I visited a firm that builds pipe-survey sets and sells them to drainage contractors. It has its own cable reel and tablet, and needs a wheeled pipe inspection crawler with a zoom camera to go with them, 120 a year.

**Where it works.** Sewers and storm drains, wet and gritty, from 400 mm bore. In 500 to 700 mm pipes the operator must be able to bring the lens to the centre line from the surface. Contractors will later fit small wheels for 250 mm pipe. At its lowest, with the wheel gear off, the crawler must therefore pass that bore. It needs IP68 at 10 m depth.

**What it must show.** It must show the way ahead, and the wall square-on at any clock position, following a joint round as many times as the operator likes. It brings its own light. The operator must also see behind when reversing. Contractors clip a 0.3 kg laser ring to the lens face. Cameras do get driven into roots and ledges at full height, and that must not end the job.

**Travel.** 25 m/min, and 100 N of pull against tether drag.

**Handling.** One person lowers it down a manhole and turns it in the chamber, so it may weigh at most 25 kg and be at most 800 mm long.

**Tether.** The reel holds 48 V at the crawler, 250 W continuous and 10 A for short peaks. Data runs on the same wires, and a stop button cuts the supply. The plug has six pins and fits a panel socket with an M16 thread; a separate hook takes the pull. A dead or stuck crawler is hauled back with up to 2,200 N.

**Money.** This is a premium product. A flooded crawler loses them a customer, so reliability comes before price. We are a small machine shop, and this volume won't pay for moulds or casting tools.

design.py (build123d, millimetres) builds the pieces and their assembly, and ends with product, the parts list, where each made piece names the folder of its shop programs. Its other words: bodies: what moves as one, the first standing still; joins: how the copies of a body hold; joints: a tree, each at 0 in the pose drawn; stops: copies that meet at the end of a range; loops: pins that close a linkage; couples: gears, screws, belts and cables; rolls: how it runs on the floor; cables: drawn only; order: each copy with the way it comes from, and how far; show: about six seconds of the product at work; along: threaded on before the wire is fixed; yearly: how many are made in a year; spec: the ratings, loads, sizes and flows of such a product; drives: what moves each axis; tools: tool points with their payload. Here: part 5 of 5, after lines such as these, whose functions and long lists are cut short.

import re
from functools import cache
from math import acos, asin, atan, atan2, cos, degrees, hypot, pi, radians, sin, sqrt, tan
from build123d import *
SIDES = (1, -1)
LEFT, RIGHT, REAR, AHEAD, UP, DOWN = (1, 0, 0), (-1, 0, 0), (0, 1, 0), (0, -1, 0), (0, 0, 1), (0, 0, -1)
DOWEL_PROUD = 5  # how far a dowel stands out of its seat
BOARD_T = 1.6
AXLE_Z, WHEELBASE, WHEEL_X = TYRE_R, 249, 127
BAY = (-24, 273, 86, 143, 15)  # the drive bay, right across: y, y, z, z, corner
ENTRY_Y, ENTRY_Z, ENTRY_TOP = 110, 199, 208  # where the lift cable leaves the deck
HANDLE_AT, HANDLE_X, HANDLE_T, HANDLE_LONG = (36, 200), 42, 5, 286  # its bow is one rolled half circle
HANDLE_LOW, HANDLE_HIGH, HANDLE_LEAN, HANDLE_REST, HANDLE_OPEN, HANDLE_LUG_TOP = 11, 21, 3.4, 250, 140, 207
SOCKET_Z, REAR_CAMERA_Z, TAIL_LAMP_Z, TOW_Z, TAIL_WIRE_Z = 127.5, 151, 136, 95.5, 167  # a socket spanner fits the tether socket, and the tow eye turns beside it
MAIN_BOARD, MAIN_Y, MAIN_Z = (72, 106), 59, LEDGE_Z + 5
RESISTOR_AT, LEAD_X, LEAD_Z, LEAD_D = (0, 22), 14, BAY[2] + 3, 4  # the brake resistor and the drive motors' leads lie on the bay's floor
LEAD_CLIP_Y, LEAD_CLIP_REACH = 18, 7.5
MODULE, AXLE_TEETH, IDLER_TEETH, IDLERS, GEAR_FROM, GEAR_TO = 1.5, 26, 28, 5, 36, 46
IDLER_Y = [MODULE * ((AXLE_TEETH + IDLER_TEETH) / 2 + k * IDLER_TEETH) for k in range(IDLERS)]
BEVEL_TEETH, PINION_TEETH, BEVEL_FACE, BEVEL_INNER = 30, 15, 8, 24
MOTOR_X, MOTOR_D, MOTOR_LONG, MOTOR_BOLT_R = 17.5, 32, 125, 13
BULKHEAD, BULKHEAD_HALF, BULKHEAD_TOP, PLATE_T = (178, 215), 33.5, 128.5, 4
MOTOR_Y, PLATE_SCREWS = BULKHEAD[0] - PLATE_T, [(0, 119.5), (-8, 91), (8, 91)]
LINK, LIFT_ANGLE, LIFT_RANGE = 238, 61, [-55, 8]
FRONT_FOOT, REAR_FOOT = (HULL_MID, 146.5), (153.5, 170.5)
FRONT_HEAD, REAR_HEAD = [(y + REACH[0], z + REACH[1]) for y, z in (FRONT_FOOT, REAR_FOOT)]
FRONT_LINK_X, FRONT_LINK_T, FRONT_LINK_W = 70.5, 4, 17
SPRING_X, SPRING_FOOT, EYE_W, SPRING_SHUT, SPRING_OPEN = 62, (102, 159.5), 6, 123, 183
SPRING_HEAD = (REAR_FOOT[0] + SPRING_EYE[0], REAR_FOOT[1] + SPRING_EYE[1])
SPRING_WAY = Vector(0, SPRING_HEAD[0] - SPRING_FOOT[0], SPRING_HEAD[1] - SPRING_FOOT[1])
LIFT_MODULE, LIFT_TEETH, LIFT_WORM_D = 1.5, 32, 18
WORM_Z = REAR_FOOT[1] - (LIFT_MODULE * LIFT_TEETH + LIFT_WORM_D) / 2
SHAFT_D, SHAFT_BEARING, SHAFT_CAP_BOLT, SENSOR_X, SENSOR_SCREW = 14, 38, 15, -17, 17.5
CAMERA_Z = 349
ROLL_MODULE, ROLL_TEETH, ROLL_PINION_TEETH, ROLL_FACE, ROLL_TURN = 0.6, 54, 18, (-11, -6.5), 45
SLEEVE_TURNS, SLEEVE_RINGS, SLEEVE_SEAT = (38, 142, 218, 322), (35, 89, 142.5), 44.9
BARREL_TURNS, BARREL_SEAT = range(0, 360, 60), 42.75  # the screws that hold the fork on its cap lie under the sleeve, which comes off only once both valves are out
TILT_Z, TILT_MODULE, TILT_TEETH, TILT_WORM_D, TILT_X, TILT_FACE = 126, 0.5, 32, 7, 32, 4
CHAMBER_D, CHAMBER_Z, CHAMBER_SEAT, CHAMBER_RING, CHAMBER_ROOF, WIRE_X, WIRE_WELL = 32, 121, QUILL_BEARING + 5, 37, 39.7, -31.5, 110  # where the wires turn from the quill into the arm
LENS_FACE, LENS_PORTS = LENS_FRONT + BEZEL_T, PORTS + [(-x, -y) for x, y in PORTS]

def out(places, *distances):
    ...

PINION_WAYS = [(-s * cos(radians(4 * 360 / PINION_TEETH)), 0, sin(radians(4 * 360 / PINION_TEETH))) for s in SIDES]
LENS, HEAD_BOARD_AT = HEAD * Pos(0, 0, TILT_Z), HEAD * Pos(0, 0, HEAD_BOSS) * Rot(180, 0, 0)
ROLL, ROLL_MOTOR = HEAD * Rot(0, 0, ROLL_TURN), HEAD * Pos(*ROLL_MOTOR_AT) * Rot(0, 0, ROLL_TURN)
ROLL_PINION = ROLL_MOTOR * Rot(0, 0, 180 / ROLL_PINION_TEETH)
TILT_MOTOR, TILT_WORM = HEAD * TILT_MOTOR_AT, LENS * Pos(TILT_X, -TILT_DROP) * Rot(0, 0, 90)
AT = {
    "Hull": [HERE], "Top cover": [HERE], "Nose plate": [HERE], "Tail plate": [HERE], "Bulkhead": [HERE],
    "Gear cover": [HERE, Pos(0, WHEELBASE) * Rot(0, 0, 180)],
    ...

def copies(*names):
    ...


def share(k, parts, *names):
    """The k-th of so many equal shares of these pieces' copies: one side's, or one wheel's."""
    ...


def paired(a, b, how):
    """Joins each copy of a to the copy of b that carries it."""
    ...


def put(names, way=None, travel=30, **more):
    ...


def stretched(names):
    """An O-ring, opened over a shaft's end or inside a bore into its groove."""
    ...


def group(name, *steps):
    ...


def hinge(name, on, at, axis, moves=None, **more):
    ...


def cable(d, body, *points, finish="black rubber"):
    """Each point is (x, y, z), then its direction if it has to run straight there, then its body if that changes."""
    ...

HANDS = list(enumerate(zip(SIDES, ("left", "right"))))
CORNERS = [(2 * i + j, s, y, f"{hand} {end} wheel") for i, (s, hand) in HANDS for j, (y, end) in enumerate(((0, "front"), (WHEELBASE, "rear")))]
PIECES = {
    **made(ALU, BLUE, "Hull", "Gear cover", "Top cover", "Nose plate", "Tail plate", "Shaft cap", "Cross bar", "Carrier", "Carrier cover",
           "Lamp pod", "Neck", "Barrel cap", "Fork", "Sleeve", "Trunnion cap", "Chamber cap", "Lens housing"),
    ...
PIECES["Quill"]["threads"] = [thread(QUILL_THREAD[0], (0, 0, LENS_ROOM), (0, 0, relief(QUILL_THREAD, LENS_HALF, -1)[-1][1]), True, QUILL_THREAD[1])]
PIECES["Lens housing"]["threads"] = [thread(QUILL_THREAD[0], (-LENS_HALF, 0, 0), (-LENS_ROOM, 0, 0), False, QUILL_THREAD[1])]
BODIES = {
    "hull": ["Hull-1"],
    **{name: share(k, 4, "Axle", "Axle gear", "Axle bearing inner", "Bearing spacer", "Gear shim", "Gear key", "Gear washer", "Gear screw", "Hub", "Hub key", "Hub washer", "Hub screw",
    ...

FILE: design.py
# Glue is epoxy, and seals nothing. Spindle, floor dowels and arm plug are pressed in with a sealing retainer; the quill and the carrier's plug take thread sealant.
# Every screw without a lock nut takes medium threadlocker, as do the clutches' nuts, which are set by the torque at which they slip. Gears, worms, bushes, seal lips and the axles' roller bearings are greased.
# Hull and head are filled with dry gas at 1.5 bar above the air, more than the water's pressure at 10 m.
# Polymer bushes, lip seals and spring pins are oversize as sold, and are drawn as fitted
JOINS = [
    *[join for a, b in (("Axle bearing outer", "Cartridge"), ("Axle bearing inner", "Axle"), ("Axle seal", "Cartridge"), ("Cover dowel", "Hull"), ("Floor dowel", "Hull"),
                        ("Idler bearing outer", "Idler"), ("Idler bearing inner", "Idler pin"), ("Idler pin", "Gear cover"),
                        ("Pinion bearing outer", "Bulkhead"), ("Pinion bearing inner", "Pinion shaft"), ("Pinion pin", "Pinion shaft"), ("Pinion pin", "Bevel pinion"),
                        ("Worm bearing outer", "Cradle"), ("Worm bearing inner", "Lift worm"), ("Shaft bearing outer", "Hull"), ("Shaft bearing inner", "Lift shaft"),
                        ("Shaft seal", "Shaft cap"), ("Front bush", "Front link"),
                        ("Roll bearing outer", "Neck"), ("Roll bearing inner", "Spindle"), ("Roll seal", "Neck"),
                        ("Spindle", "Barrel cap"), ("Arm plug", "Fork"), ("Tilt bearing outer", "Trunnion cap"),
                        ("Quill bearing outer", "Fork"), ("Quill bearing inner", "Quill"), ("Rotor grommet", "Spindle"), ("Rotor grommet", "Slip ring rotor"))
      for join in paired(a, b, "press")],
    ["Rear bush-1", "Rear link left-1", "press"], ["Rear bush-2", "Rear link right-1", "press"],
    *[join for use, housing in (("Axle", "Cartridge"), ("Shaft", "Shaft cap"), ("Roll", "Neck")) for join in paired(f"{use} retaining ring", housing, "snap")],
    *[[copy, bezel, "glue"] for i, bezel in enumerate(("Upper bezel-1", "Lower bezel-1")) for copy in share(i, 2, "Reflector")],
    ["Desiccant-1", "Tray-1", "glue"], ["Index magnet-1", "Lens housing-1", "glue"],
    ["Wire liner-1", "Fork-1", "glue"], ["Tail liner-1", "Hull-1", "glue"], ["Trunnion liner-1", "Quill-1", "glue"],
]

SPRING_TRAVEL = [round(length - SPRING_WAY.length, 2) for length in (SPRING_SHUT, SPRING_OPEN)]

JOINTS = [
    *[hinge(name, "hull", (s * WHEEL_X, y, AXLE_Z), LEFT) for k, s, y, name in CORNERS],
    *[hinge(f"{hand} idler {j + 1}", "hull", (s * GEAR_TO, y, AXLE_Z), LEFT) for i, (s, hand) in HANDS for j, y in enumerate(IDLER_Y)],
    *[hinge(f"{hand} motor", "hull", (s * MOTOR_X, BULKHEAD[0], AXLE_Z), REAR) for i, (s, hand) in HANDS],
    hinge("lift", "hull", (0, *REAR_FOOT), RIGHT, "lift arms", range=LIFT_RANGE),
    hinge("lift worm", "hull", (0, REAR_FOOT[0], WORM_Z), REAR),
    hinge("carrier", "lift arms", (0, *REAR_HEAD), LEFT),
    *[hinge(f"{hand} front link", "hull", (s * FRONT_LINK_X, *FRONT_FOOT), RIGHT) for i, (s, hand) in HANDS],
    *[hinge(f"{hand} spring rod", "hull", (s * SPRING_X, *SPRING_FOOT), RIGHT) for i, (s, hand) in HANDS],
    *[{"name": f"{hand} spring tube", "type": "slide", "on": f"{hand} spring rod", "moves": f"{hand} spring tube", "at": (s * SPRING_X, *SPRING_HEAD),
       "axis": SPRING_WAY.normalized(), "range": SPRING_TRAVEL} for i, (s, hand) in HANDS],
    hinge("camera roll", "carrier", (0, 0, CAMERA_Z), AHEAD, "barrel"),
    hinge("roll pinion", "carrier", ROLL_MOTOR.position, AHEAD),
    hinge("camera tilt", "barrel", LENS.position, LEFT, "lens block", range=[-90, 90]),
    hinge("tilt worm", "barrel", TILT_WORM.position, AHEAD),
    hinge("handle", "hull", (0, *HANDLE_AT), LEFT, range=[0, HANDLE_OPEN], after={"lift": LIFT_RANGE[0]}, holds_by="hand"),
]


def gear_train(i, side, hand):
    """From the motor's pinion through the rear axle and the idlers to the front axle."""
    train = [(f"{hand} rear wheel", f"Axle gear-{2 * i + 2}", AXLE_TEETH),
             *[(f"{hand} idler {j}", f"Idler-{i * IDLERS + j}", IDLER_TEETH) for j in range(IDLERS, 0, -1)],
             (f"{hand} front wheel", f"Axle gear-{2 * i + 1}", AXLE_TEETH)]
    return [{"follows": f"{hand} motor", "drive": train[0][0], "ratio": side * BEVEL_TEETH / PINION_TEETH, "between": [f"Bevel pinion-{i + 1}", f"Bevel wheel-{i + 1}"]},
            *[{"follows": b[0], "drive": a[0], "ratio": -a[2] / b[2], "between": [b[1], a[1]]} for a, b in zip(train, train[1:])]]


def rings(k, parts, use):
    return share(k, parts, f"{use} bearing outer", f"{use} bearing inner")


def axle_unit(k, side):
    outward, inside = (side, 0, 0), (-side, 0, 0)
    return group(f"axle {k + 1}", put(share(k, 4, "Cartridge")), stretched(share(k, 4, "Cartridge ring")),
                 put(rings(2 * k, 8, "Axle"), inside), put(share(k, 4, "Bearing spacer"), outward, 40), put(rings(2 * k + 1, 8, "Axle"), outward), put(share(k, 4, "Axle"), outward, 80),
                 put(share(2 * k, 8, "Axle seal"), outward, 60), put(share(2 * k + 1, 8, "Axle seal"), outward, 60), put(share(k, 4, "Axle retaining ring"), outward),
                 put(share(k, 4, "Gear shim"), inside), put(share(k, 4, "Gear key"), REAR))


def drive_side(i, side, hand):
    outward, inside, mine = (side, 0, 0), (-side, 0, 0), lambda *names: share(i, 2, *names)
    idlers = range(i * IDLERS + 1, (i + 1) * IDLERS + 1)
    return [*[axle_unit(k, side) for k in (2 * i, 2 * i + 1)],
            *[group(f"idler {n}", put(f"Idler-{n}"), put(rings(n - 1, 2 * IDLERS, "Idler"), inside), put(f"Idler pin-{n}", inside), put(f"Idler spacer-{n}", outward)) for n in idlers],
            group(f"{hand} side", put(mine("Gear cover")), *[put(f"@axle {k + 1}", outward, 50) for k in (2 * i, 2 * i + 1)], put(mine("Cartridge screw"), outward),
                  put(mine("Axle gear"), inside), *[put(f"@idler {n}", inside) for n in idlers], put(mine("Axle spacer", "Bevel wheel"), inside),
                  put(mine("Gear washer"), inside), put(mine("Gear screw"), inside), put(mine("Gear cover seal"), inside, 40)),
            put(f"@{hand} side", outward, 50), put(mine("Gear cover screw"), outward)]


def wheel_steps(k, side):
    outward, inside, mine = (side, 0, 0), (-side, 0, 0), lambda name: share(k, 4, name)
    return [put(mine("Hub key"), REAR, 15), put(mine("Hub"), outward, 50), put(mine("Hub washer"), outward), put(mine("Hub screw"), outward),
            group(f"wheel {k + 1}", put(mine("Inner rim")), put(mine("Tyre"), outward, 60), put(mine("Outer rim"), outward, 50), put(mine("Rim bolt"), outward, 60),
                  put(mine("Rim washer"), inside), put(mine("Rim nut"), inside)),
            put(f"@wheel {k + 1}", outward, 50), put(mine("Wheel screw"), outward, 50)]


def outside(*names, travel=30):
    """Each of these pieces in turn, from the left and from the right."""
    return [put(share(i, 2, name), (s, 0, 0), travel) for name in names for i, (s, hand) in HANDS]


def from_way(way, *names, travel=30):
    return [put(copies(name), way, travel) for name in names]


def lamp_steps(i, bezel):
    return [put(share(i, 2, "Lamp board"), AHEAD), put(share(i, 2, "Lamp board screw"), AHEAD), put(share(i, 2, "Lamp seal"), AHEAD), put(f"@{bezel}", AHEAD)]


HULL_STEPS = [
    put("Hull-1"), *outside("Cover dowel"), *from_way(DOWN, "Floor dowel"),
    group("drive motors", put("Motor plate-1"), *[put(share(i, 2, "Drive motor", "Drive motor shaft"), AHEAD, 40) for i in (0, 1)], *from_way(REAR, "Drive motor screw")),
    group("drive unit", put("Bulkhead-1"),
          *[step for i, way in enumerate(PINION_WAYS) for step in (
              put(f"Pinion shim-{2 * i + 1}", AHEAD, 45), put(rings(2 * i, 4, "Pinion"), AHEAD, 45), put(f"Pinion shaft-{i + 1}", AHEAD, 65), put(rings(2 * i + 1, 4, "Pinion"), AHEAD),
              put(f"Bevel pinion-{i + 1}", REAR), put(f"Pinion pin-{i + 1}", way))],
          put(copies("Pinion shim")[1::2], AHEAD), put("@drive motors", AHEAD), *from_way(AHEAD, "Motor plate screw", travel=150)),
    put("@drive unit", path=[(0, 0, DOWEL_PROUD + 1), (100, 0, 0)]), *from_way(DOWN, "Floor seal", "Floor screw"),
    *from_way(UP, "Brake resistor", "Resistor screw", "Lead clip", "Lead clip screw", travel=110),
    *[step for i, (s, hand) in HANDS for step in drive_side(i, s, hand)],
    group("lift motor", put(copies("Motor flange")), put(copies("Lift motor", "Lift motor shaft"), AHEAD), *from_way(REAR, "Lift motor screw")),
    group("worm drive", put("Cradle-1"), put(rings(1, 2, "Worm"), AHEAD, 80), put("Lift worm-1", AHEAD, 80), put(rings(0, 2, "Worm"), AHEAD),
          put("@lift motor", AHEAD), put(copies("Flange screw"), AHEAD, 100), put(copies("Worm set screw"), UP),
          put(copies("Angle sensor", "Angle sensor rotor"), UP), put(copies("Sensor screw"), UP, 40)),
    group("limiter", put("Limiter hub-1"), *from_way(LEFT, "Lift wheel", "Limiter washer", "Limiter spring", "Limiter nut", travel=35)),
    put("@worm drive", UP, 70), *from_way(UP, "Cradle screw", travel=50), put("@limiter", UP, 50),
    group("cross shaft", put("Lift shaft-1"), put("Wheel key-1", REAR)),
    put("@cross shaft", LEFT, 140), put("Wheel set screw-1", UP), *from_way(UP, "Wheel hood", "Hood screw", travel=40),
    *[step for i, (s, hand) in HANDS for step in (
        put(rings(i, 2, "Shaft"), (s, 0, 0), 45),
        group(f"{hand} shaft cap", put(share(i, 2, "Shaft cap")), stretched(share(i, 2, "Shaft cap ring")), put(share(i, 2, "Shaft seal"), (s, 0, 0)),
              put(share(i, 2, "Shaft retaining ring"), (s, 0, 0))),
        put(f"@{hand} shaft cap", (s, 0, 0), 40))],
    *outside("Shaft cap screw"),
    group("modem", put("Tray-1"), *from_way(UP, "Modem", "Modem screw", "Desiccant"), *from_way(DOWN, "Modem nut")),
    put("@modem", UP, 40), *from_way(UP, "Tray screw", "Main spacer", "Main board", "Main board screw", travel=40),
    group("tail", put("Tail plate-1"), stretched(copies("Port ring")[6:]), put(copies("Port lens")[6:], AHEAD), *from_way(AHEAD, "Tail retainer", "Retainer screw"),
          *[put(name, AHEAD) for name in ("Tail spacer-1", "Spot board-3", "Spot screw-3", "Tail seal-1")], *from_way(REAR, "Tether socket", "Rear camera", "Tow eye", travel=50),
          put("Relief valve-1", REAR)),
    put("Tail liner-1", REAR, 15), put("@tail", REAR), *from_way(REAR, "Tail screw", "Tail ear screw"),
    # The lift cable's two plugs pass the gland's hole one by one. The cover slides down the cable once they are plugged in, and the gland is tightened last.
    group("lid", put("Top cover-1"), put("Cable gland-1", AHEAD, 15), put("Hull valve-1", REAR, 8)),
    put("Top seal-1", UP, 40), put("@lid", UP, 40), *from_way(UP, "Top screw", "Valve block screw", travel=40),
    *from_way(AHEAD, "Nose plate", "Nose screw", "Lug screw", "Bail", travel=50), *outside("Bail screw"),
    put("Handle-1", UP, 40), *outside("Handle pin", "Handle screw"),
]

HEAD_STEPS = [
    group("tilt drive", put("Tilt plate-1"), put(copies("Tilt motor", "Tilt motor shaft"), REAR), *from_way(AHEAD, "Tilt motor screw", "Tilt worm"),
          put("Tilt set screw-1", UP, 10)),
    group("trunnion", put("Trunnion-1"), stretched("Trunnion ring-1"), stretched("Pilot ring-1")),
    group("trunnion cap", put("Trunnion cap-1"), stretched("Trunnion cap ring-1"), put(rings(0, 1, "Tilt"), RIGHT)),
    group("chamber cap", put("Chamber cap-1"), stretched("Chamber ring-1")),
    group("zoom", put("Zoom block-1"), *from_way(AHEAD, "Zoom plate", "Zoom screw")),
    group("lens bezel", put("Lens bezel-1"), stretched(["Window ring-1", *copies("Port ring")[:6]]),
          put("Lens window-1", REAR), put(copies("Port lens")[:6], REAR), put("Window retainer-1", REAR)),
    group("neck", put("Neck-1"), put(rings(0, 2, "Roll"), REAR), put(rings(1, 2, "Roll"), AHEAD), *from_way(AHEAD, "Roll seal", "Roll retaining ring")),
    group("roll axis", put("Barrel cap-1"), put("Spindle-1", AHEAD, 65), stretched("Barrel ring-1"), put("@neck", REAR, 55),
          *[put(name, REAR) for name in ("Roll washer-1", "Roll gear-1", "Roll washer-2", "Roll spring-1", "Roll nut-1")]),
    group("camera", put("Fork-1"), put("Lens housing-1", AHEAD, 70), put("Index magnet-1", AHEAD, 80), put("@trunnion", LEFT),
          *from_way(RIGHT, "Trunnion washer", "Trunnion screw", travel=70), *from_way(RIGHT, "Quill ring", "Quill", "Quill shim"), put(rings(0, 1, "Quill"), RIGHT),
          # The wheel is still free on the trunnion, and the worm rolls it round like a rack as it goes in.
          put("Tilt wheel-1", LEFT), put("Arm plug-1", AHEAD), put("@tilt drive", REAR, 115), put(copies("Tilt plate screw"), REAR, 60),
          *from_way(LEFT, "Clutch washer", "Clutch spring", "Clutch nut"), put("@trunnion cap", LEFT),
          put("@zoom", AHEAD, 70), put(copies("Spot board")[:2], AHEAD), put(copies("Spot screw")[:2], AHEAD),
          put("Trunnion liner-1", RIGHT), put("Wire liner-1", REAR, 90), put("@chamber cap", RIGHT), put("Lens seal-1", AHEAD),
          put("@lens bezel", AHEAD), put(copies("Lens screw"), AHEAD), *from_way(REAR, "Head board", "Head board screw", travel=60)),
    group("roll drive", put("Roll plate-1"), put(copies("Roll motor", "Roll motor shaft"), REAR), *from_way(AHEAD, "Roll motor screw", "Roll pinion"),
          put("Roll set screw-1", ROLL_PINION.x_axis.direction, 10), put(copies("Slip ring", "Slip ring rotor"), REAR), put(copies("Slip ring screw"), REAR, 50),
          put("Rotor grommet-1", AHEAD)),
    *[group(bezel, put(copy), stretched(share(i, 2, "Glass ring")), put(share(i, 2, "Lamp glass"), REAR), put(share(i, 2, "Reflector"), REAR))
      for i, (bezel, copy) in enumerate((("upper bezel", "Upper bezel-1"), ("lower bezel", "Lower bezel-1")))],
    group("head", put("Carrier-1"), *lamp_steps(1, "lower bezel"), *from_way(REAR, "Bezel washer", "Bezel screw", travel=65), put("Carrier plug-1", DOWN),
          *from_way(UP, "Pod stud", "Stud screw", "Pod ring", "Lamp pod", travel=45), *outside("Pod screw"),
          *lamp_steps(0, "upper bezel"), *from_way(AHEAD, "Crown screw", "Apron screw", "Neck ring"),
          put("@roll axis", AHEAD, 40), put("@roll drive", REAR, 60), *from_way(REAR, "Neck screw", "Carrier spacer", "Carrier board", "Carrier board screw", travel=70),
          # The slip ring's lead now hangs out of the spindle, and is plugged into the head board before the fork goes over the cap.
          put("@camera", AHEAD, 40), *[put(f"Barrel screw-{k + 1}", (cos(radians(a)), 0, sin(radians(a)))) for k, a in enumerate(BARREL_TURNS)],
          put("Sleeve-1", AHEAD, 145), put(copies("Cheek guard"), AHEAD), put("Barrel valve-1", UP), put("Relief valve-2", DOWN),
          *[put([f"Cap screw-{k + 1}", f"Sleeve screw-{k + 1}", f"Sleeve screw-{k + 5}"], (cos(radians(a)), 0, sin(radians(a)))) for k, a in enumerate(SLEEVE_TURNS)],
          *outside("Front standoff", "Rear standoff", "Standoff screw", travel=50)),
]

LIFT_STEPS = [
    *outside("Foot pivot", "Foot pivot screw", "Spring post"),
    *[put(share(i, 2, "Gas spring rod", "Gas spring tube"), (s, 0, 0)) for i, (s, hand) in HANDS], *outside("Spring washer", "Spring post screw", travel=40),
    *[group(f"{hand} {end} link", put(link), put(share(i, 2, f"{end.title()} bush"), (-s, 0, 0)))
      for i, (s, hand) in HANDS for end, link in (("rear", f"Rear link {hand}-1"), ("front", f"Front link-{i + 1}"))],
    put("@right rear link", RIGHT), put("@head", LEFT, 200), put("@left rear link", LEFT),
    # The lift cable is plugged into the carrier board before its cover closes.
    group("carrier lid", put("Carrier cover-1"), put("Carrier seal-1", AHEAD), put("Cable gland-2", AT["Cable gland"][1].z_axis.direction, 50)),
    put("@carrier lid", REAR), *from_way(REAR, "Carrier screw"), put("Cross bar-1", REAR, 40),
    *[put(f"Spring pin-{i + 1}", (-s, 0, 0), 15) for i, (s, hand) in HANDS],
    *outside("Shaft washer", "Shaft screw", "Cross bar screw", "Clip screw", "Spring pin screw"),
    *[put(f"@{hand} front link", (s, 0, 0)) for i, (s, hand) in HANDS], *outside("Foot washer", "Foot screw"),
    *[put(copies(name)[i::2], (s, 0, 0)) for name in ("Pivot washer", "Pivot screw") for i, (s, hand) in HANDS],
]

# Supply: the reel holds 48 V at the tether socket (5.2 A, 8.2 A peak) behind a fuse of its own; its latching stop button cuts that feed, and with it every drive.
# 48 V rail (tether socket, modem, J1 and fuse F1 of 7 A on the main board): three bridges of N transistors with bootstrap drivers U4 to U6, which set the dead time,
#   for the drive motors (2.1 A, 3.5 A peak, J2 and J3) and the lift motor (0.34 A, which is 20 N m, J4). The controller limits each by its shunt, and reads the rail.
# Brake chopper: comparator U11 and Q3 put the brake resistor (J10) across the rail above 52 V, and the hull takes its heat. It needs no firmware, and lives on what the motors
#   generate when the dead crawler is hauled back. It takes 120 W; the tyres skid at about 85. Behind it D1 clamps at 61 V or less; the converter bears 65 V, all else 80.
# 12 V rail (converter U1, 3 A): bridge U7 for the roll motor (limited to 0.22 A), switch Q1 for both lamp boards (0.7 A, fuse F3 of 1 A), and the head (0.5 A, F2 of 1 A),
#   all by the lift cable's power plug J5; behind F4 of 0.5 A, the tail lamp (Q2) on J6 and the rear camera through the modem on J8. The lift cable's signals leave by J9.
# The carrier board takes the lift cable on its J1 and J2, and hands it on to the roll motor and its encoder (J3), the slip ring (J4) and the lamp boards (J5, J6).
# The head board takes the slip ring on its J1; its bridge U3 drives the tilt motor on J2 (limited to 0.22 A); zoom block and spot boards hang on J3.
#   Its accelerometer U5 gives the roll's zero from gravity, Hall sensor U6 the tilt's from the index magnet, and U7 reads the head's gas pressure (0 to 30 bar).
# 3.3 V rail (regulator U2, 0.1 A): controller U3, RS-485 driver U8, inclinometer U9, the hull's pressure sensor U10 (0 to 30 bar), the motors' Hall encoders, the lift's potentiometer on J7.
# A TVS array guards each end of the RS-485 pair, at its socket: D4 on the main board, D1 on the head board.
#   Both receivers read the idle, terminated pair as high, and a pull-down keeps each driver off while its controller is in reset.
# The 3.3 V pins of the motor plugs feed only the encoders. Video runs from the zoom block over the head board, the slip ring and the lift cable to J9, and from J8 to the modem, which puts it on the tether.
# There are no brakes: the lift and tilt worms lock themselves, and the bridges short the drive motors while the supply is on; when it is off, the tether holds the crawler.
# Inside the housings each bundle of thin wires is drawn as one cable
PLUG_Z, INTO_GLAND = MAIN_Z + BOARD_T + 3.7, -AT["Cable gland"][1].z_axis.direction
GLAND_MOUTH, GLAND_END = [[round(v, 2) for v in at.position] for at in out(AT["Cable gland"][1:], 22, -8)]
CABLES = [
    # Tail to modem and main board
    cable(3, "hull", (5, 287, SOCKET_Z + 5), (8.5, 285, 149, UP), (4, 283.5, 161.5, (-2, -2, 4)), (2.3, 274, 167, AHEAD), (2.5, 264, 167.5, AHEAD), (3, 250, 170, AHEAD)),
    cable(2, "hull", (-3, 282.5, REAR_CAMERA_Z + 1), (-3, 281.8, 159, UP), (-2.5, 275.3, 165.5, AHEAD), (-2.5, 264, 165.5, AHEAD), (-6, 250, 170, AHEAD)),
    cable(2, "hull", (-8, 287, 160), (-5, 283, 168), (-2, 276, 169.5, AHEAD), (-2, 266, 170, AHEAD), (-10, 245, 182), (-26, 190, 187), (-28, 150, 187), (-26, 122, 180), (-24, 110, 179, AHEAD),
          (-24, 103, 171, DOWN)),
    cable(4, "hull", (10, 220, 171, AHEAD), (20, 195, 179), (28, 156, 190, AHEAD), (22, 122, PLUG_Z, AHEAD), (22, 111, PLUG_Z, AHEAD)),
    cable(2.5, "hull", (-10, 220, 171, AHEAD), (-24, 198, 177), (-30.5, 153, 182), (-31, 125, 180), (-29, 91, 180, AHEAD), (-29, 82, 171, DOWN)),
    # Drive motors: down the front wall, ahead of the axles, and through a clip on the floor
    *[cable(LEAD_D, "hull", (s * 18, 7, PLUG_Z, AHEAD), (s * 18, -3.5, PLUG_Z, AHEAD), (s * 18, -16, PLUG_Z - 12.5, DOWN), (s * 18, -16, 140, DOWN), (s * LEAD_X, -21, 115, DOWN),
            (s * LEAD_X, -21, LEAD_Z + 13, DOWN), (s * LEAD_X, -8, LEAD_Z, REAR), (s * LEAD_X, LEAD_CLIP_Y + 4, LEAD_Z, REAR),
            (s * MOTOR_X, MOTOR_Y - MOTOR_LONG, AXLE_Z - 9, REAR)) for s in SIDES],
    # Brake resistor, lift motor, lift potentiometer
    cable(2.5, "hull", (-31.3, 39, 173, UP), (-30, 30, 182, AHEAD), (-9, -2, 179, AHEAD), (-7, -17, 162, DOWN), (-7, -17, 140, DOWN), (0, -21.5, 104, DOWN), (0, -6, BAY[2] + 2.5, REAR),
          (0, RESISTOR_AT[1] - 15.5, BAY[2] + 2.5, REAR)),
    cable(3, "hull", (0, 7, PLUG_Z - 1, AHEAD), (0, 0, PLUG_Z - 1, AHEAD), (0, -15, 153, DOWN), (0, 0, WORM_Z, REAR), (0, 36.5, WORM_Z, REAR)),
    cable(2, "hull", (SENSOR_X, 141, 174, AHEAD), (-16, 113, 180, AHEAD), (-15.5, 106, 171, DOWN)),
    # The lift cable, with its two plugs at each end
    *[cable(2.5, "hull", (x, 106, 171, UP), (x, 115, 181, REAR), (x / 2, 126.5, 190, UP), (x / 6, ENTRY_Y + 8, ENTRY_Z, AHEAD)) for x in (-3, 9)],
    # It is 200 long between the glands, and its slack bows out to the right as the lift folds
    cable(7, "hull", (0, ENTRY_Y + 8, ENTRY_Z, AHEAD), (0, ENTRY_Y - 22, ENTRY_Z, AHEAD), (-4, 38, 241, (-0.2, 0, 1)),
          (-29.5, 64, 318, (0, 0.2, 1), "carrier"), (*GLAND_MOUTH, INTO_GLAND), (*GLAND_END, INTO_GLAND)),
    *[cable(2.5, "carrier", (GLAND_END[0], GLAND_END[1] + 1.5 * s, GLAND_END[2], INTO_GLAND), (24.5, GLAND_END[1] + 1.5 * s, 361.5, DOWN), (24, 57, 352.5 - 1.5 * s, AHEAD),
            (23.5, 47 + 1.5 * s, 342.5, DOWN), (13, 47.5, z, RIGHT), (x + 9, 47, z, RIGHT), (x, 33, plug, AHEAD)) for s, x, z, plug in ((1, -9, 328, 333), (-1, -14, 331, 339.5))],
    # Carrier board to lamps, roll motor and slip ring
    cable(2, "carrier", (-19.5, 33, 333, REAR), (-20, 39.5, 339.5, UP), (-20, 37, 354), (-10, 27, 366), (0, 24.6, 378, UP), (0, 24, 398, UP), (0, 17, 405, AHEAD), (0, 5, 405, AHEAD)),
    cable(2, "carrier", (19.5, 33, 333, REAR), (10, 42, 328, RIGHT), (0, 30, 327.3, AHEAD), (0, 23.7, 321, DOWN), (0, 24, 306, DOWN), (0, 17, 299, AHEAD), (0, 5, 299, AHEAD)),
    cable(2, "carrier", (9, 33, 333, REAR), (12, 44, 335), (17, 50, 346, UP), (17, 50, 358.5, UP)),
    cable(2.5, "carrier", (14, 33, 339.5, REAR), (14, 41, 339.5, REAR), (7, 49.5, 344.3, (-3, 0, 2)), (0, 41, CAMERA_Z, AHEAD)),
    # Slip ring to head board, with a loop that lets the fork stand off while it is plugged in; tilt motor
    cable(2.5, "barrel", (0, 6, CAMERA_Z, AHEAD), (0, -44, CAMERA_Z, AHEAD), (0, -53, 358, UP), (-12, -52, 370, RIGHT), (-24, -52, 352, DOWN), (-9, -55, 333, LEFT), (0, -68, 333, AHEAD)),
    cable(1.5, "barrel", (17, -68, CAMERA_Z, REAR), (19, -57, 346), (27, -49, 339.5)),
    # Along the right arm and in at the end of the quill, where it lies loose and twists with the tilt
    cable(2.5, "barrel", (-16, -68, CAMERA_Z, REAR), (-16, -65, CAMERA_Z, REAR), (-23.8, -57.2, CAMERA_Z, RIGHT), (WIRE_X, -65, CAMERA_Z, AHEAD), (-31, -105, CAMERA_Z, AHEAD),
          (-34.5, -111.6, CAMERA_Z, (-3, -2, 0)), (-38.1, -118.2, CAMERA_Z, AHEAD), (-30.3, -TILT_Z, CAMERA_Z, LEFT), (-25, -TILT_Z - 1, CAMERA_Z, LEFT, "lens block"),
          (-17.4, -119.4, CAMERA_Z, REAR), (-17.3, -103, CAMERA_Z, REAR)),
    *[cable(1.5, "lens block", (0, -97, CAMERA_Z + s * 12), (s * 6, -103, CAMERA_Z + s * 21.3, AHEAD), (s * 8, -140, CAMERA_Z + s * 21.5, AHEAD), (s * 8, -150.5, CAMERA_Z + s * 22.5)) for s in SIDES],
]

product = {
    "name": "Pipe inspection crawler",
    "yearly": 120,
    "pieces": PIECES,
    "bodies": BODIES,
    "joins": JOINS,
    "joints": JOINTS,
    "stops": [{"joint": "lift", "at": LIFT_RANGE[0], "between": ["Cross bar-1", "Top cover-1"]},
              *[{"joint": "handle", "at": angle, "between": ["Handle-1", "Top cover-1"]} for angle in (0, HANDLE_OPEN)]],
    "loops": [loop for i, (s, hand) in HANDS for loop in (
        {"between": [f"{hand} front link", "carrier"], "at": (s * FRONT_LINK_X, *FRONT_HEAD), "axis": LEFT},
        {"between": [f"{hand} spring tube", "lift arms"], "at": (s * SPRING_X, *SPRING_HEAD), "axis": LEFT})],
    "couples": [*[couple for i, (s, hand) in HANDS for couple in gear_train(i, s, hand)],
                {"follows": "lift worm", "drive": "lift", "ratio": LIFT_TEETH, "between": ["Lift worm-1", "Lift wheel-1"]},
                {"follows": "roll pinion", "drive": "camera roll", "ratio": -ROLL_TEETH / ROLL_PINION_TEETH, "between": ["Roll pinion-1", "Roll gear-1"]},
                {"follows": "tilt worm", "drive": "camera tilt", "ratio": TILT_TEETH, "between": ["Tilt worm-1", "Tilt wheel-1"]}],
    "rolls": {"along": AHEAD, "wheels": [[name, f"Tyre-{k + 1}"] for k, s, y, name in CORNERS]},
    "drives": [*[{"joint": f"{hand} rear wheel", "by": share(i, 2, "Drive motor", "Drive motor shaft"), "rated": 10, "peak": 16, "speed": 279} for i, (s, hand) in HANDS],
               {"joint": "lift", "by": copies("Lift motor", "Lift motor shaft"), "rated": 12, "peak": 20, "speed": 11.25},
               {"joint": "camera roll", "by": copies("Roll motor", "Roll motor shaft"), "rated": 0.6, "peak": 1.2, "speed": 60},
               {"joint": "camera tilt", "by": copies("Tilt motor", "Tilt motor shaft"), "rated": 0.4, "peak": 0.8, "speed": 33.75}],
    "tools": [{"on": "Lens bezel-1", "at": (0, -TILT_Z - LENS_FACE, CAMERA_Z), "payload_kg": 0.3}],
    "cables": CABLES,
    "order": [*HULL_STEPS, *HEAD_STEPS, *LIFT_STEPS, *[step for k, s, y, name in CORNERS for step in wheel_steps(k, s)]],
    "show": [{"move": {"lift": LIFT_RANGE[0]}, "seconds": 1.2},
             {"light": True, "seconds": 0.2},
             {"move": {"roll": 300}, "seconds": 1.4, "steady": True},
             {"move": {"lift": 0}, "seconds": 1.2},
             {"move": {"camera tilt": -80}, "seconds": 0.7},
             {"move": {"camera roll": 360}, "seconds": 1.6},
             {"move": {"camera tilt": 45}, "seconds": 0.7},
             {"move": {"camera tilt": 0}, "seconds": 0.4}],
    "spec": {"grams": 20000, "volts": 48, "watts": 250, "ip": 68,
             "loads": [{"on": "Tow eye-1", "newtons": 2200, "way": REAR}]},
}
